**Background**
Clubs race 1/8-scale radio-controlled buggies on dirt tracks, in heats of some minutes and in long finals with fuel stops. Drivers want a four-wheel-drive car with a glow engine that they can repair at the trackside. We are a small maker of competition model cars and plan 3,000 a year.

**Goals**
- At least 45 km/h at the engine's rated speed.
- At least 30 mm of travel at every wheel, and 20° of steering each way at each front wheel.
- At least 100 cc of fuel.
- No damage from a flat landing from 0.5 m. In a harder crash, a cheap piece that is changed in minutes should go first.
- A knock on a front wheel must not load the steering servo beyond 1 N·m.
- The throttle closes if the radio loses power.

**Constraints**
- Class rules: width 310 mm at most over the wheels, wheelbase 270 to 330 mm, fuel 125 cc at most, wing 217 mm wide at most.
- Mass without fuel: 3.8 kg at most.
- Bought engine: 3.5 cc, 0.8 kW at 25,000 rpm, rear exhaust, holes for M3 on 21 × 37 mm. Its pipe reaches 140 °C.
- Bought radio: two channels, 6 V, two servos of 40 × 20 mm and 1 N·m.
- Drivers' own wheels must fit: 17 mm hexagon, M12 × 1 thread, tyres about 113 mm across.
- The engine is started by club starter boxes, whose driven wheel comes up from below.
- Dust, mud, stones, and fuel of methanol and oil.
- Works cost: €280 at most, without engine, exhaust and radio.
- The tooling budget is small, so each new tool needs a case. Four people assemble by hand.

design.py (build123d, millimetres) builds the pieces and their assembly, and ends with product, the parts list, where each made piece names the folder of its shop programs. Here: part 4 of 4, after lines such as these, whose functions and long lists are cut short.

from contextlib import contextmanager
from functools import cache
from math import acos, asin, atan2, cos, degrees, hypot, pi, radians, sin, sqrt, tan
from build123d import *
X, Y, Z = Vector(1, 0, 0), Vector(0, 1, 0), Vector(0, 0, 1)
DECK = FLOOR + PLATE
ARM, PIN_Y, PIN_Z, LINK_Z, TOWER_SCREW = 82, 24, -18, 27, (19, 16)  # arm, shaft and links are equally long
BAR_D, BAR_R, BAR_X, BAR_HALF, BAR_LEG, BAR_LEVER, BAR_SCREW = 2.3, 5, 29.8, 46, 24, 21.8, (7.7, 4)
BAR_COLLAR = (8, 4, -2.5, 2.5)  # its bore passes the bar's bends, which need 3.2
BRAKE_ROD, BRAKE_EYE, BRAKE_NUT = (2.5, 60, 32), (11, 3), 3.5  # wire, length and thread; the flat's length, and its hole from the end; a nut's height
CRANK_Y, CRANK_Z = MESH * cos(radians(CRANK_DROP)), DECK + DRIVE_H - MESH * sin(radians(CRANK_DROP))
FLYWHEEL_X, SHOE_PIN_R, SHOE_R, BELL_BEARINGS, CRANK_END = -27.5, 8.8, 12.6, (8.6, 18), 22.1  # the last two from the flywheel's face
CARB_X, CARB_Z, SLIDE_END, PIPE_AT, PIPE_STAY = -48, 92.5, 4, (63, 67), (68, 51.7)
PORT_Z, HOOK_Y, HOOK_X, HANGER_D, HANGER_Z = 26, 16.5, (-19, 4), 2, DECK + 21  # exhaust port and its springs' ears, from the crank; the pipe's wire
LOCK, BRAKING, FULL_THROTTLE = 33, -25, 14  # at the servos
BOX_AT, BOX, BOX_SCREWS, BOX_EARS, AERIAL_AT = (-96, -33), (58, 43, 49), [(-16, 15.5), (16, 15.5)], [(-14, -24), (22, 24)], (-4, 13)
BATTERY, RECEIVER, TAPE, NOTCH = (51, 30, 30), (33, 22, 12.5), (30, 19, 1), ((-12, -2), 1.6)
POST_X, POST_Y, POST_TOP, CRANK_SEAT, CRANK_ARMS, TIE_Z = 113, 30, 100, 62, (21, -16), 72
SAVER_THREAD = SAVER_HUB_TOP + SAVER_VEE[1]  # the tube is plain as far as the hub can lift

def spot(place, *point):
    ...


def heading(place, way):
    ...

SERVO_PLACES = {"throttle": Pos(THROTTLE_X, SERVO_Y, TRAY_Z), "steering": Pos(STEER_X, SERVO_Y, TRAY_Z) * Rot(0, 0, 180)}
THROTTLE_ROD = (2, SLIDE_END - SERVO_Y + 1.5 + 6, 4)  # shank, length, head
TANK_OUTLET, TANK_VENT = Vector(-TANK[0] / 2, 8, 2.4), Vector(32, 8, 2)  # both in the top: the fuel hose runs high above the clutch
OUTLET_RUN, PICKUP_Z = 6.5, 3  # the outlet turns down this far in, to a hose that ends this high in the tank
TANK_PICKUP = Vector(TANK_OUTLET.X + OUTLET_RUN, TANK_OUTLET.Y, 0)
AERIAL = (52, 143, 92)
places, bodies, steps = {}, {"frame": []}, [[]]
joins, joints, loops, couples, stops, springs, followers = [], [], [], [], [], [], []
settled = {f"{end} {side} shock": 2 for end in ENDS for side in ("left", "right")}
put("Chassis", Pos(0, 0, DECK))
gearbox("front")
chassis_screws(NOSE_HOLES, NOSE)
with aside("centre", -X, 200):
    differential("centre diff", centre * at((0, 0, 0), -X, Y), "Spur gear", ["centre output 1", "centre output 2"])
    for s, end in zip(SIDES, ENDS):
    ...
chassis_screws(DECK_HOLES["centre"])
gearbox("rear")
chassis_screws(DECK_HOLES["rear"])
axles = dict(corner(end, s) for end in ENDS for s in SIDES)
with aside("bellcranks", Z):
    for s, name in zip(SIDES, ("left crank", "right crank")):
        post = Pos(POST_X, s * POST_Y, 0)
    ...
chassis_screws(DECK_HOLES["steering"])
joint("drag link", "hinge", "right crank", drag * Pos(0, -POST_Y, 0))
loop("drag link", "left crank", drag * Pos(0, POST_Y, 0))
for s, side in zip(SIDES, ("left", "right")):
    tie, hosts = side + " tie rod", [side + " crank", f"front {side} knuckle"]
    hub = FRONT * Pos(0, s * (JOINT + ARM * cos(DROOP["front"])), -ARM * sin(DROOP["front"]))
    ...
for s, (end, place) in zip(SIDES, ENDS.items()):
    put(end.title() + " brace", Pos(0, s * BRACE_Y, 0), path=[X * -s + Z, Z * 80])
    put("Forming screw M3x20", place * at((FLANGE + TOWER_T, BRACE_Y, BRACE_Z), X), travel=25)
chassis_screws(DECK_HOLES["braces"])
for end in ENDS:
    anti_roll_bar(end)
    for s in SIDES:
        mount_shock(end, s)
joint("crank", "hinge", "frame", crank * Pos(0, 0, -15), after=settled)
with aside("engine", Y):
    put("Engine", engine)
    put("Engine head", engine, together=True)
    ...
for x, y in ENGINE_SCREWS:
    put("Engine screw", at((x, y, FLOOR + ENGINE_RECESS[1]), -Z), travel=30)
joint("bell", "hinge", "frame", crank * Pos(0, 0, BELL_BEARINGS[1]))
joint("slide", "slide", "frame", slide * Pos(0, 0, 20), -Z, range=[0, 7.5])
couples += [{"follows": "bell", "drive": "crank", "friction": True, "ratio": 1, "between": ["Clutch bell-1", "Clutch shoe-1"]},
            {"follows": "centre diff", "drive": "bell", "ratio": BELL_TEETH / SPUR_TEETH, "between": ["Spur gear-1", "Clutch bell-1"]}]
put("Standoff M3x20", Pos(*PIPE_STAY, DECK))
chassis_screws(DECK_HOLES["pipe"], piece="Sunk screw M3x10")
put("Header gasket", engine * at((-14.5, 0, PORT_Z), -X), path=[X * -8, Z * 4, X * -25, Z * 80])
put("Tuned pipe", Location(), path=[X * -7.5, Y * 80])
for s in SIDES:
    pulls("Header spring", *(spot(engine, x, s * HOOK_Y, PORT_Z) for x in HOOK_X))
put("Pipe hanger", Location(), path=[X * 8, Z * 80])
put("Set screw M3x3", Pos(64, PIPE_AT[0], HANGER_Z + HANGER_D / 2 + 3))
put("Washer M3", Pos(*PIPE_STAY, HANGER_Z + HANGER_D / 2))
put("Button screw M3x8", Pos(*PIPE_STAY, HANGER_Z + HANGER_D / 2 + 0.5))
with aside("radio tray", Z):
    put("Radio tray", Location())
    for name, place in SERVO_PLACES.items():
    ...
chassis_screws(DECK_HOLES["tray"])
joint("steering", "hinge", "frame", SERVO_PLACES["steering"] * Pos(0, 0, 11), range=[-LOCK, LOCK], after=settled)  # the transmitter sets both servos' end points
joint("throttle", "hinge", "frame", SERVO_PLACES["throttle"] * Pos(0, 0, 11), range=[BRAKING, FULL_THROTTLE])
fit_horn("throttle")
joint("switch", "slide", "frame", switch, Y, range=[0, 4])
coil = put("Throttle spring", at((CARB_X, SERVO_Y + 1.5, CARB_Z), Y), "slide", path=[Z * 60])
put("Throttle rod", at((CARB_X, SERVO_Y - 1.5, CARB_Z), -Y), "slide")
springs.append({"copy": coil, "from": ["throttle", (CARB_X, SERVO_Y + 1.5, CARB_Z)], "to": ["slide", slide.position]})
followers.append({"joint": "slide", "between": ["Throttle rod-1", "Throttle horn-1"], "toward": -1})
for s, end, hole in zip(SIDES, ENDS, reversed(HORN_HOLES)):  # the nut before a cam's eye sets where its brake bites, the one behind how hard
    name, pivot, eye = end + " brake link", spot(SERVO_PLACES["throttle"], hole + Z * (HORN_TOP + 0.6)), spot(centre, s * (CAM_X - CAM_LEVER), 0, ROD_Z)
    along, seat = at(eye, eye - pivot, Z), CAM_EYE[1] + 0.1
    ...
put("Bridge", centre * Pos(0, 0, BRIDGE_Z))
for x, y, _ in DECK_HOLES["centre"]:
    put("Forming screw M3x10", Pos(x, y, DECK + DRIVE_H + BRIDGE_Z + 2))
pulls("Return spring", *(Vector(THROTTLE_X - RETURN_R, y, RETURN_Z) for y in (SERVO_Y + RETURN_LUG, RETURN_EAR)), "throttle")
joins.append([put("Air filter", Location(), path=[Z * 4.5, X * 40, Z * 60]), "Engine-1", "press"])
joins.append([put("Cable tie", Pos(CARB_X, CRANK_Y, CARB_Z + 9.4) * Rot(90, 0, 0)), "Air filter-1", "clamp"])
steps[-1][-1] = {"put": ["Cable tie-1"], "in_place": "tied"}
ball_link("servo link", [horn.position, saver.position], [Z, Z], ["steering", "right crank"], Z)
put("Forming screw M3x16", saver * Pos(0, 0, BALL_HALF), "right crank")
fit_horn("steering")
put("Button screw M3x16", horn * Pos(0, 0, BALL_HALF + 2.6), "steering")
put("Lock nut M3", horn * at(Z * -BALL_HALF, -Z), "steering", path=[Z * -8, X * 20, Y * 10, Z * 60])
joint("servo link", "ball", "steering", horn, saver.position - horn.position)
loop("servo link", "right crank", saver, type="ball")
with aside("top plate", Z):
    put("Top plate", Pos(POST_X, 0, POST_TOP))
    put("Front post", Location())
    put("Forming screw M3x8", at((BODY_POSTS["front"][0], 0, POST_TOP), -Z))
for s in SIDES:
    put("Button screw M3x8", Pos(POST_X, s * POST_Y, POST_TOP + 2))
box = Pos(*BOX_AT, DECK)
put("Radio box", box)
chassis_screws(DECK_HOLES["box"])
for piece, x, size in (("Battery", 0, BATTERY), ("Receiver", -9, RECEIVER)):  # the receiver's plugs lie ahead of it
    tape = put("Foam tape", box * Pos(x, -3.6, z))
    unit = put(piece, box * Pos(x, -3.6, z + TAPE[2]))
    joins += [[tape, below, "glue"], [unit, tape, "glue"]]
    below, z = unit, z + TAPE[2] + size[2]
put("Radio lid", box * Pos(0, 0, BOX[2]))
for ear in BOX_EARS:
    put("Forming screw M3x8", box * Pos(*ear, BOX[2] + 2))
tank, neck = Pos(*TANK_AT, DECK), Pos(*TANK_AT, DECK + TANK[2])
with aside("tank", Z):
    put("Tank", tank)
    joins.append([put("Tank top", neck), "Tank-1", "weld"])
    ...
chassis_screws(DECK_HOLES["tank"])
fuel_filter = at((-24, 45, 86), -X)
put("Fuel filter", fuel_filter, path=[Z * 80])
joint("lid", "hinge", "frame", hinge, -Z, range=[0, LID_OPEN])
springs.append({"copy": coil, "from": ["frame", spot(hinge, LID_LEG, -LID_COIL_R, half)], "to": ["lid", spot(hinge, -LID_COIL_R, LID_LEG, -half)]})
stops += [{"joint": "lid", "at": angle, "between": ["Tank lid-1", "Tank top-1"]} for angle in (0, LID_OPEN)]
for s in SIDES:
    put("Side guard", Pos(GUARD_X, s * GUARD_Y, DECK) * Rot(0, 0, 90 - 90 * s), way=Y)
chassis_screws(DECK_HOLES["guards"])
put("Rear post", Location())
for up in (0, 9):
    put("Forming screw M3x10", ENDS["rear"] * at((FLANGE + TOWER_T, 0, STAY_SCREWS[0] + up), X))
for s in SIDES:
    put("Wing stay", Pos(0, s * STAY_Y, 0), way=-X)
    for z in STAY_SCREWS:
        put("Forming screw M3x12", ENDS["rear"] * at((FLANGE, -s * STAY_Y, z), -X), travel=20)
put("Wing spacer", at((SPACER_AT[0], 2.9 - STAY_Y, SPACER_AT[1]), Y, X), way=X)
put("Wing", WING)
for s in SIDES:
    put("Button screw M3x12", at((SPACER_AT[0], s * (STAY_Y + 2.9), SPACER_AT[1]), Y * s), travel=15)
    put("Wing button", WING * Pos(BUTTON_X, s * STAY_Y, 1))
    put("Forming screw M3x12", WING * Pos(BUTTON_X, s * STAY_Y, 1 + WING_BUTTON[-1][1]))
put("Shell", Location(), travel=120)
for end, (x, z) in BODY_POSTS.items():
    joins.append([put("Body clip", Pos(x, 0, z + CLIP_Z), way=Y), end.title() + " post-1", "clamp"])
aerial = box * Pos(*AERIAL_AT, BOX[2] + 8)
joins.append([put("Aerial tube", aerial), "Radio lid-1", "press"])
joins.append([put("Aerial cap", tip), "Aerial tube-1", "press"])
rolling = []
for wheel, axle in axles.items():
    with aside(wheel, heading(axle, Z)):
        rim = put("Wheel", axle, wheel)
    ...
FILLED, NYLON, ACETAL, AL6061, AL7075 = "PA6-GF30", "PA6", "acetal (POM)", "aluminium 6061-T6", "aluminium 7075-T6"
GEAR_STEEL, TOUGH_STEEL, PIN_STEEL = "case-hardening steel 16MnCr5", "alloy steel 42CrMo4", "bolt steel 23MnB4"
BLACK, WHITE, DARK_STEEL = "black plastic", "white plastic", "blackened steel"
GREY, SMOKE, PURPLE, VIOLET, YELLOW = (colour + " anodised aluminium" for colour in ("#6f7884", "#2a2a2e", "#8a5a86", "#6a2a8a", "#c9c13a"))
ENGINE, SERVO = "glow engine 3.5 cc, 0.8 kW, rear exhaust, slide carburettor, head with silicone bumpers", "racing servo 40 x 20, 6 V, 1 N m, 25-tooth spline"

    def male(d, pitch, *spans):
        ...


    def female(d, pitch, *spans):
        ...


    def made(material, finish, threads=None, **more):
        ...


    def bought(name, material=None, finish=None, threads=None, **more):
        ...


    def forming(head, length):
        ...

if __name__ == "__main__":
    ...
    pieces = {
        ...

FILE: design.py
        "Saver tube": made(AL6061, GREY, male(10, 1, (Z * POST_TOP, Z * SAVER_THREAD))),
        "Saver nut": made(AL6061, GREY, female(10, 1, (Z * 0, Z * 4))),
        "Crank spacer": made(AL6061, GREY),
        "Saver spring": made("spring steel", DARK_STEEL),
        "Bellcrank": made(FILLED, BLACK),
        "Saver arm": made(FILLED, BLACK),
        "Drag link": made(FILLED, BLACK),
        "Top plate": made(AL7075, GREY),
        "Radio tray": made(FILLED, BLACK),
        "Steering horn": made(FILLED, BLACK),
        "Throttle horn": made(FILLED, BLACK),
        "Throttle rod": made(PIN_STEEL, "zinc steel", male(2, 0.4, (Z * -THROTTLE_ROD[1], Z * (7 - THROTTLE_ROD[1])))),
        "Throttle spring": made("stainless steel 304", "stainless steel"),
        "Return spring": made("spring steel", DARK_STEEL),
        "Radio box": made(NYLON, BLACK),
        "Radio lid": made(NYLON, BLACK),
        "Tank": made("PP", WHITE),
        "Tank top": made("PP", WHITE),
        "Tank lid": made(NYLON, BLACK),
        "Lid spring": made("spring steel", "zinc steel"),
        "Wing": made(NYLON, WHITE),
        "Wing button": made(AL6061, "aluminium"),
        "Wing stay": made(FILLED, BLACK),
        "Wing spacer": made(AL6061, VIOLET),
        "Front post": made(NYLON, BLACK),
        "Rear post": made(NYLON, BLACK),
        "Shell": made("PC", "#e8589a paint"),
        "Bearing 688 outer": bought("BEARING 688"),
        "Bearing 688 inner": bought("BEARING 688"),
        "Bearing 6801 outer": bought("BEARING 6801"),
        "Bearing 6801 inner": bought("BEARING 6801"),
        "Output seal": bought("ORING 4.8x1.6"),
        "Shock seal": bought("ORING 3.5x2"),
        "Drive pin": bought("hardened dowel pin 2 x 10", "bearing steel", "steel"),
        "Cross pin": bought("hardened dowel pin 2.5 x 24", "bearing steel", "steel"),
        "Side shim": bought("shim ring 5 x 15 x 0.2", "spring steel", "steel"),
        "Planet shim": bought("shim ring 2.5 x 8 x 0.2", "spring steel", "steel"),
        "Hex pin": bought("hardened dowel pin 2.5 x 16", "bearing steel", "steel"),
        "Link eye": bought("ball link M4, 8 mm ball, bore 3", "pa6", BLACK),
        "Link ball": bought("ball link M4, 8 mm ball, bore 3", "steel", "zinc steel"),
        "Turnbuckle": bought("turnbuckle M4 x 60", "steel", DARK_STEEL, male(4, -0.7, (X * 11, X * 31), (X * (ARM - 11), X * (ARM - 31)))),
        "Pivot ball": bought("pivot ball 5.8 x 6, bore 3", "steel", "zinc steel"),
        "Bar ball": bought("pivot ball 5.8 with M3 collar, for 2.3 wire", "steel", "zinc steel", female(3, 0.5, ((3.25, 0, 6), (BAR_D / 2, 0, 6)))),
        "Bar collar": bought("shaft collar 4 x 8 x 5, M3", "steel", "zinc steel", female(3, 0.5, (X * BAR_COLLAR[0] / 2, X * 1.3))),
        "Cap bush": bought("plastic plain bush 6 x 8 x 6", "acetal", BLACK),
        "Shoulder screw 4x6": bought("shoulder screw 4 x 6, M3, 12.9", "alloy steel 12.9", DARK_STEEL, male(3, 0.5, (Z * 0, Z * -7))),
        "Lock nut M3": bought("ISO10511 M3"),
        "Lock nut M4": bought("ISO10511 M4"),
        "Lock nut M2.5": bought("nylon-insert nut M2.5, DIN 985", "steel", "zinc steel", female(2.5, 0.45, (Z * 0, Z * BRAKE_NUT))),
        "Set screw M3x3": bought("ISO4026 M3x3"),
        "Set screw M4x6": bought("ISO4026 M4x6"),
        "Engine screw": bought("socket screw M4x10 with a flat head 8.5 x 1.5", "steel", DARK_STEEL, male(4, 0.7, (Z * 0, Z * -10))),
        "Set screw M3x4": bought("ISO4026 M3x4"),
        "Sunk screw M4x10": bought("ISO10642 M4x10"),
        "Sunk screw M3x10": bought("ISO10642 M3x10"),
        "Sunk forming screw M3x10": forming("sunk", 10),
        "Button screw M3x6": bought("ISO7380 M3x6"),
        "Button screw M3x8": bought("ISO7380 M3x8"),
        "Button screw M3x12": bought("ISO7380 M3x12"),
        "Button screw M3x16": bought("ISO7380 M3x16"),
        "Button screw M3x20": bought("ISO7380 M3x20"),
        "Button screw M3x25": bought("ISO7380 M3x25"),
        "Forming screw M3x8": forming("button", 8),
        "Forming screw M3x10": forming("button", 10),
        "Forming screw M3x12": forming("button", 12),
        "Forming screw M3x16": forming("button", 16),
        "Forming screw M3x20": forming("button", 20),
        "Forming screw M3x50": forming("button", 50),
        "Engine": bought(ENGINE, "aluminium", "aluminium", grams=170),
        "Engine head": bought(ENGINE, "aluminium", "#b5472f paint", grams=100),
        "Head bumper": bought(ENGINE, "silicone", "#b9bfc4 plastic"),
        "Crankshaft": bought(ENGINE, "steel", "steel", male(6.35, 0.907, (Z * BELL_BEARINGS[0], Z * 0)) + female(3, 0.5, (Z * CRANK_END, Z * (CRANK_END - 8)))),
        "Carburettor slide": bought(ENGINE, "steel", "steel", female(2, 0.4, (Z * 0, Z * 8))),
        "Air filter": bought("foam air filter with elbow, for a 3.5 cc engine", "rubber", "black rubber", grams=25),
        "Tuned pipe": bought("tuned pipe with header, for a 3.5 cc engine", "aluminium", "aluminium", female(3, 0.5, ((64, PIPE_AT[0], HANGER_Z + 3.5), (64, PIPE_AT[0], HANGER_Z + 1))), grams=110),
        "Header gasket": bought("silicone exhaust gasket, for a 3.5 cc rear-exhaust engine", "silicone", "red rubber"),
        "Fuel filter": bought("in-line fuel filter, for 2.4 mm hose", "aluminium", "aluminium"),
        "Clutch nut": bought("flywheel nut 1/4-28 UNF, 10 across flats", "steel", DARK_STEEL, female(6.35, 0.907, (Z * 0, Z * 6.5))),
        "Garter spring": bought("garter spring 1.6 x 19, 8 N as fitted", "spring steel", "steel", flexible=True),
        "Bearing MR105 outer": bought("ball bearing MR105, 5 x 10 x 4", "bearing steel", "steel"),
        "Bearing MR105 inner": bought("ball bearing MR105, 5 x 10 x 4", "bearing steel", "steel"),
        "Servo": bought(SERVO, "pa6, glass-filled", BLACK, grams=54),
        "Servo output": bought(SERVO, "brass", "brass", female(3, 0.5, (Z * 14.9, Z * 10.1))),
        "Battery": bought("receiver battery NiMH 6 V 1.5 Ah, five 2/3 A cells, 5 A resettable fuse", "steel in pvc", "#2d6b3a plastic", grams=120),
        "Receiver": bought("radio receiver 40 MHz, two channels, 6 V, plugs at its end", "abs", BLACK, grams=15),
        "Foam tape": bought("double-sided foam tape 30 x 19 x 1", "foam", "grey plastic"),
        "Switch": bought("slide switch 6 V 5 A with leads", "abs", BLACK),
        "Switch slider": bought("slide switch 6 V 5 A with leads", "abs", BLACK),
        "Aerial tube": bought("aerial tube 3.2 x 310", "pp", "#2f6fc4 plastic", flexible=True),
        "Aerial cap": bought("aerial cap 3.2", "silicone", "#8fb0d8 plastic"),
        "Body clip": bought("R-clip 1.2 mm for model car bodies", "spring steel", "zinc steel", flexible=True),
        "Cable tie": bought("black cable tie 2.5 x 100, 80 N, drawn round a 14 mm neck", "pa66", BLACK, grams=0.3, flexible=True),
        "Lid seal": bought("O-ring 15.5 x 1.6, silicone", "silicone", "red rubber"),
        "Lid pin": bought("knurled hinge pin 2 x 25", "stainless steel", "stainless steel"),
        "Lid sleeve": bought("nylon spacer 5.5 x 2.1 x 12", "pa6", WHITE),
        "Bone pin": bought("hardened dowel pin 3 x 13, 0.02 oversize", "bearing steel", "steel"),
        "Joint pin": bought("hardened dowel pin 2.5 x 13", "bearing steel", "steel"),
        "Shoe pin": bought("hardened dowel pin 2.5 x 10", "bearing steel", "steel"),
        "Horn link screw": bought("shoulder screw 2.5 x 1.2, M2 x 4", "steel", DARK_STEEL, male(2, 0.4, (Z * 0, Z * -4))),
        "Washer M3": bought("ISO7089 M3"),
        "Large washer M3": bought("large or penny washer ISO7093 M3, 9 x 0.8, zinc steel", "mild steel", "zinc steel"),
        "Standoff M3x20": bought("hexagon standoff M3 x 20", "aluminium", "aluminium", female(3, 0.5, (Z * 0, Z * 20))),
    }
    for name, piece in pieces.items():
        if "bought" not in piece:
            piece.setdefault("folder", name.lower().replace(" ", "_").replace("-", "_"))

    def scene(seconds, crank, throttle, steering, front=2, rear=2):
        shocks = {name: front if "front" in name else rear for name in settled}
        return {"move": {"crank": crank, "throttle": throttle, "steering": steering, **shocks}, "seconds": seconds}

    def cable(d, finish, *points, body="frame"):
        return {"d": d, "finish": finish, "through": [[body, point, way] for point, way in points]}

    notch = DECK + BOX[2] - NOTCH[1] / 2

    def lead(finish, start, way, y):
        """A lead from the tray, along its outer side and through the notch to the receiver."""
        return cable(1.1, finish, (start, way), ((-7, -47, y + 100), (-1, -1, 0)), ((-20, -51, y + 100), -X), ((-54, -53, y + 120), (-1, 0, 1)),
                     ((-68, y, notch), -X), (spot(box, 7.5, y - BOX_AT[1], 41), -X))

    cables = [
        cable(5, "#e8b4b0 silicone", (spot(neck, TANK_PICKUP) - Z * 3, -Z), (spot(tank, TANK_PICKUP) + Z * PICKUP_Z, -Z)),  # pick-up hose, in the tank
        cable(5, "#e8b4b0 silicone", (spot(neck, TANK_OUTLET) - X * 3, -X), ((-5.5, 41, 92), (-3, 4, -6)), (spot(fuel_filter, 0, 0, -8), -X)),  # fuel hose
        cable(5, "#e8b4b0 silicone", (spot(fuel_filter, 0, 0, 8), -X), ((CARB_X + 8, CRANK_Y + 16, CARB_Z - 4.5), (-2, 0, 1))),
        cable(5, "#e8b4b0 silicone", (spot(neck, TANK_VENT) + Z * 3, Z), ((102, 35, 126), X), ((115, 42, 116), (0, 2, -3)), ((102, 49, 105), -X),
              ((80, 49, 103), (-3, 0, -1)), ((60, 52, 95), (-4, 2, -1)), ((45, PIPE_AT[0], PIPE_AT[1] + 15), -Z)),  # pressure hose: out and back through the same opening
        cable(2.5, "#c8c8c4 plastic", (spot(neck, -12, 0, 9), Z), ((28, 26, 135), Z), ((32, 22, 154), (1, 0, 2)), body="lid"),  # the lid's pull
        *(lead(colour + " plastic", spot(place, 10.1, 1.2 * k - 1.2, -22), heading(place, X), y + 1.2 * k)
          for place, y in zip(SERVO_PLACES.values(), (-44.4, -40.8)) for k, colour in enumerate(("black", "red", "white"))),  # servo leads
        lead("red plastic", spot(switch, 0, -3, -10), -Z, -37.2),
        cable(1.1, "red plastic", (spot(switch, 0, 3, -10), -Z), ((-7, -47, 64), (-1, -1, 0)), ((-20, -51, 64), -X), ((-54, -53, 84), (-1, 0, 1)),
              ((-68, -36, notch), -X), (spot(box, 20, 2, 33), -Z)),  # battery plus to the switch
        cable(1.1, "black plastic", (spot(box, 16, 2, 33), Z), (spot(box, 7.5, 2, 41), -X)),  # battery minus
        cable(1.1, "black plastic", (spot(box, AERIAL_AT[0], 7.4, 40), Y), (spot(box, *AERIAL_AT, BOX[2] - 1), Z), (spot(aerial, 0, 0, AERIAL[0]), Z))]  # aerial wire

    product = {
        "name": "1/8 nitro racing buggy", "yearly": 3000, "pieces": pieces, "bodies": bodies, "joins": joins, "joints": joints, "loops": loops,
        "couples": couples, "followers": followers, "stops": stops, "springs": springs, "cables": cables, "order": steps[0],
        "rolls": {"along": X, "wheels": rolling, "driven_by": "rear left wheel"},
        "spec": {"size": [498, 306, None], "grams": 3400, "volts": 6,
                 "hot": {"Engine head-1": 130, "Engine-1": 100, "Crankshaft-1": 90, "Carburettor slide-1": 60, "Tuned pipe-1": 140},
                 "flows": [{"of": "methanol fuel", "bar": 0.1, "in": spot(neck, TANK_VENT) + Z, "out": spot(neck, TANK_OUTLET) - X, "bore": 1.5}],
                 "work": [{"drive": "steering", "by": "motor", "out": "front left knuckle", "travel": 55, "newtons": 400, "rated": 1000},
                          {"drive": "throttle", "by": "motor", "out": "slide", "travel": 7, "newtons": 3, "rated": 1000}]},
        "show": [scene(1, 300, FULL_THROTTLE, 0), scene(1, 600, FULL_THROTTLE, 0, front=20), scene(1, 900, FULL_THROTTLE, 0, rear=20),
                 scene(1, 1150, 6, LOCK), scene(1.2, 1380, 6, -LOCK), scene(0.8, 1440, BRAKING, 0)]}
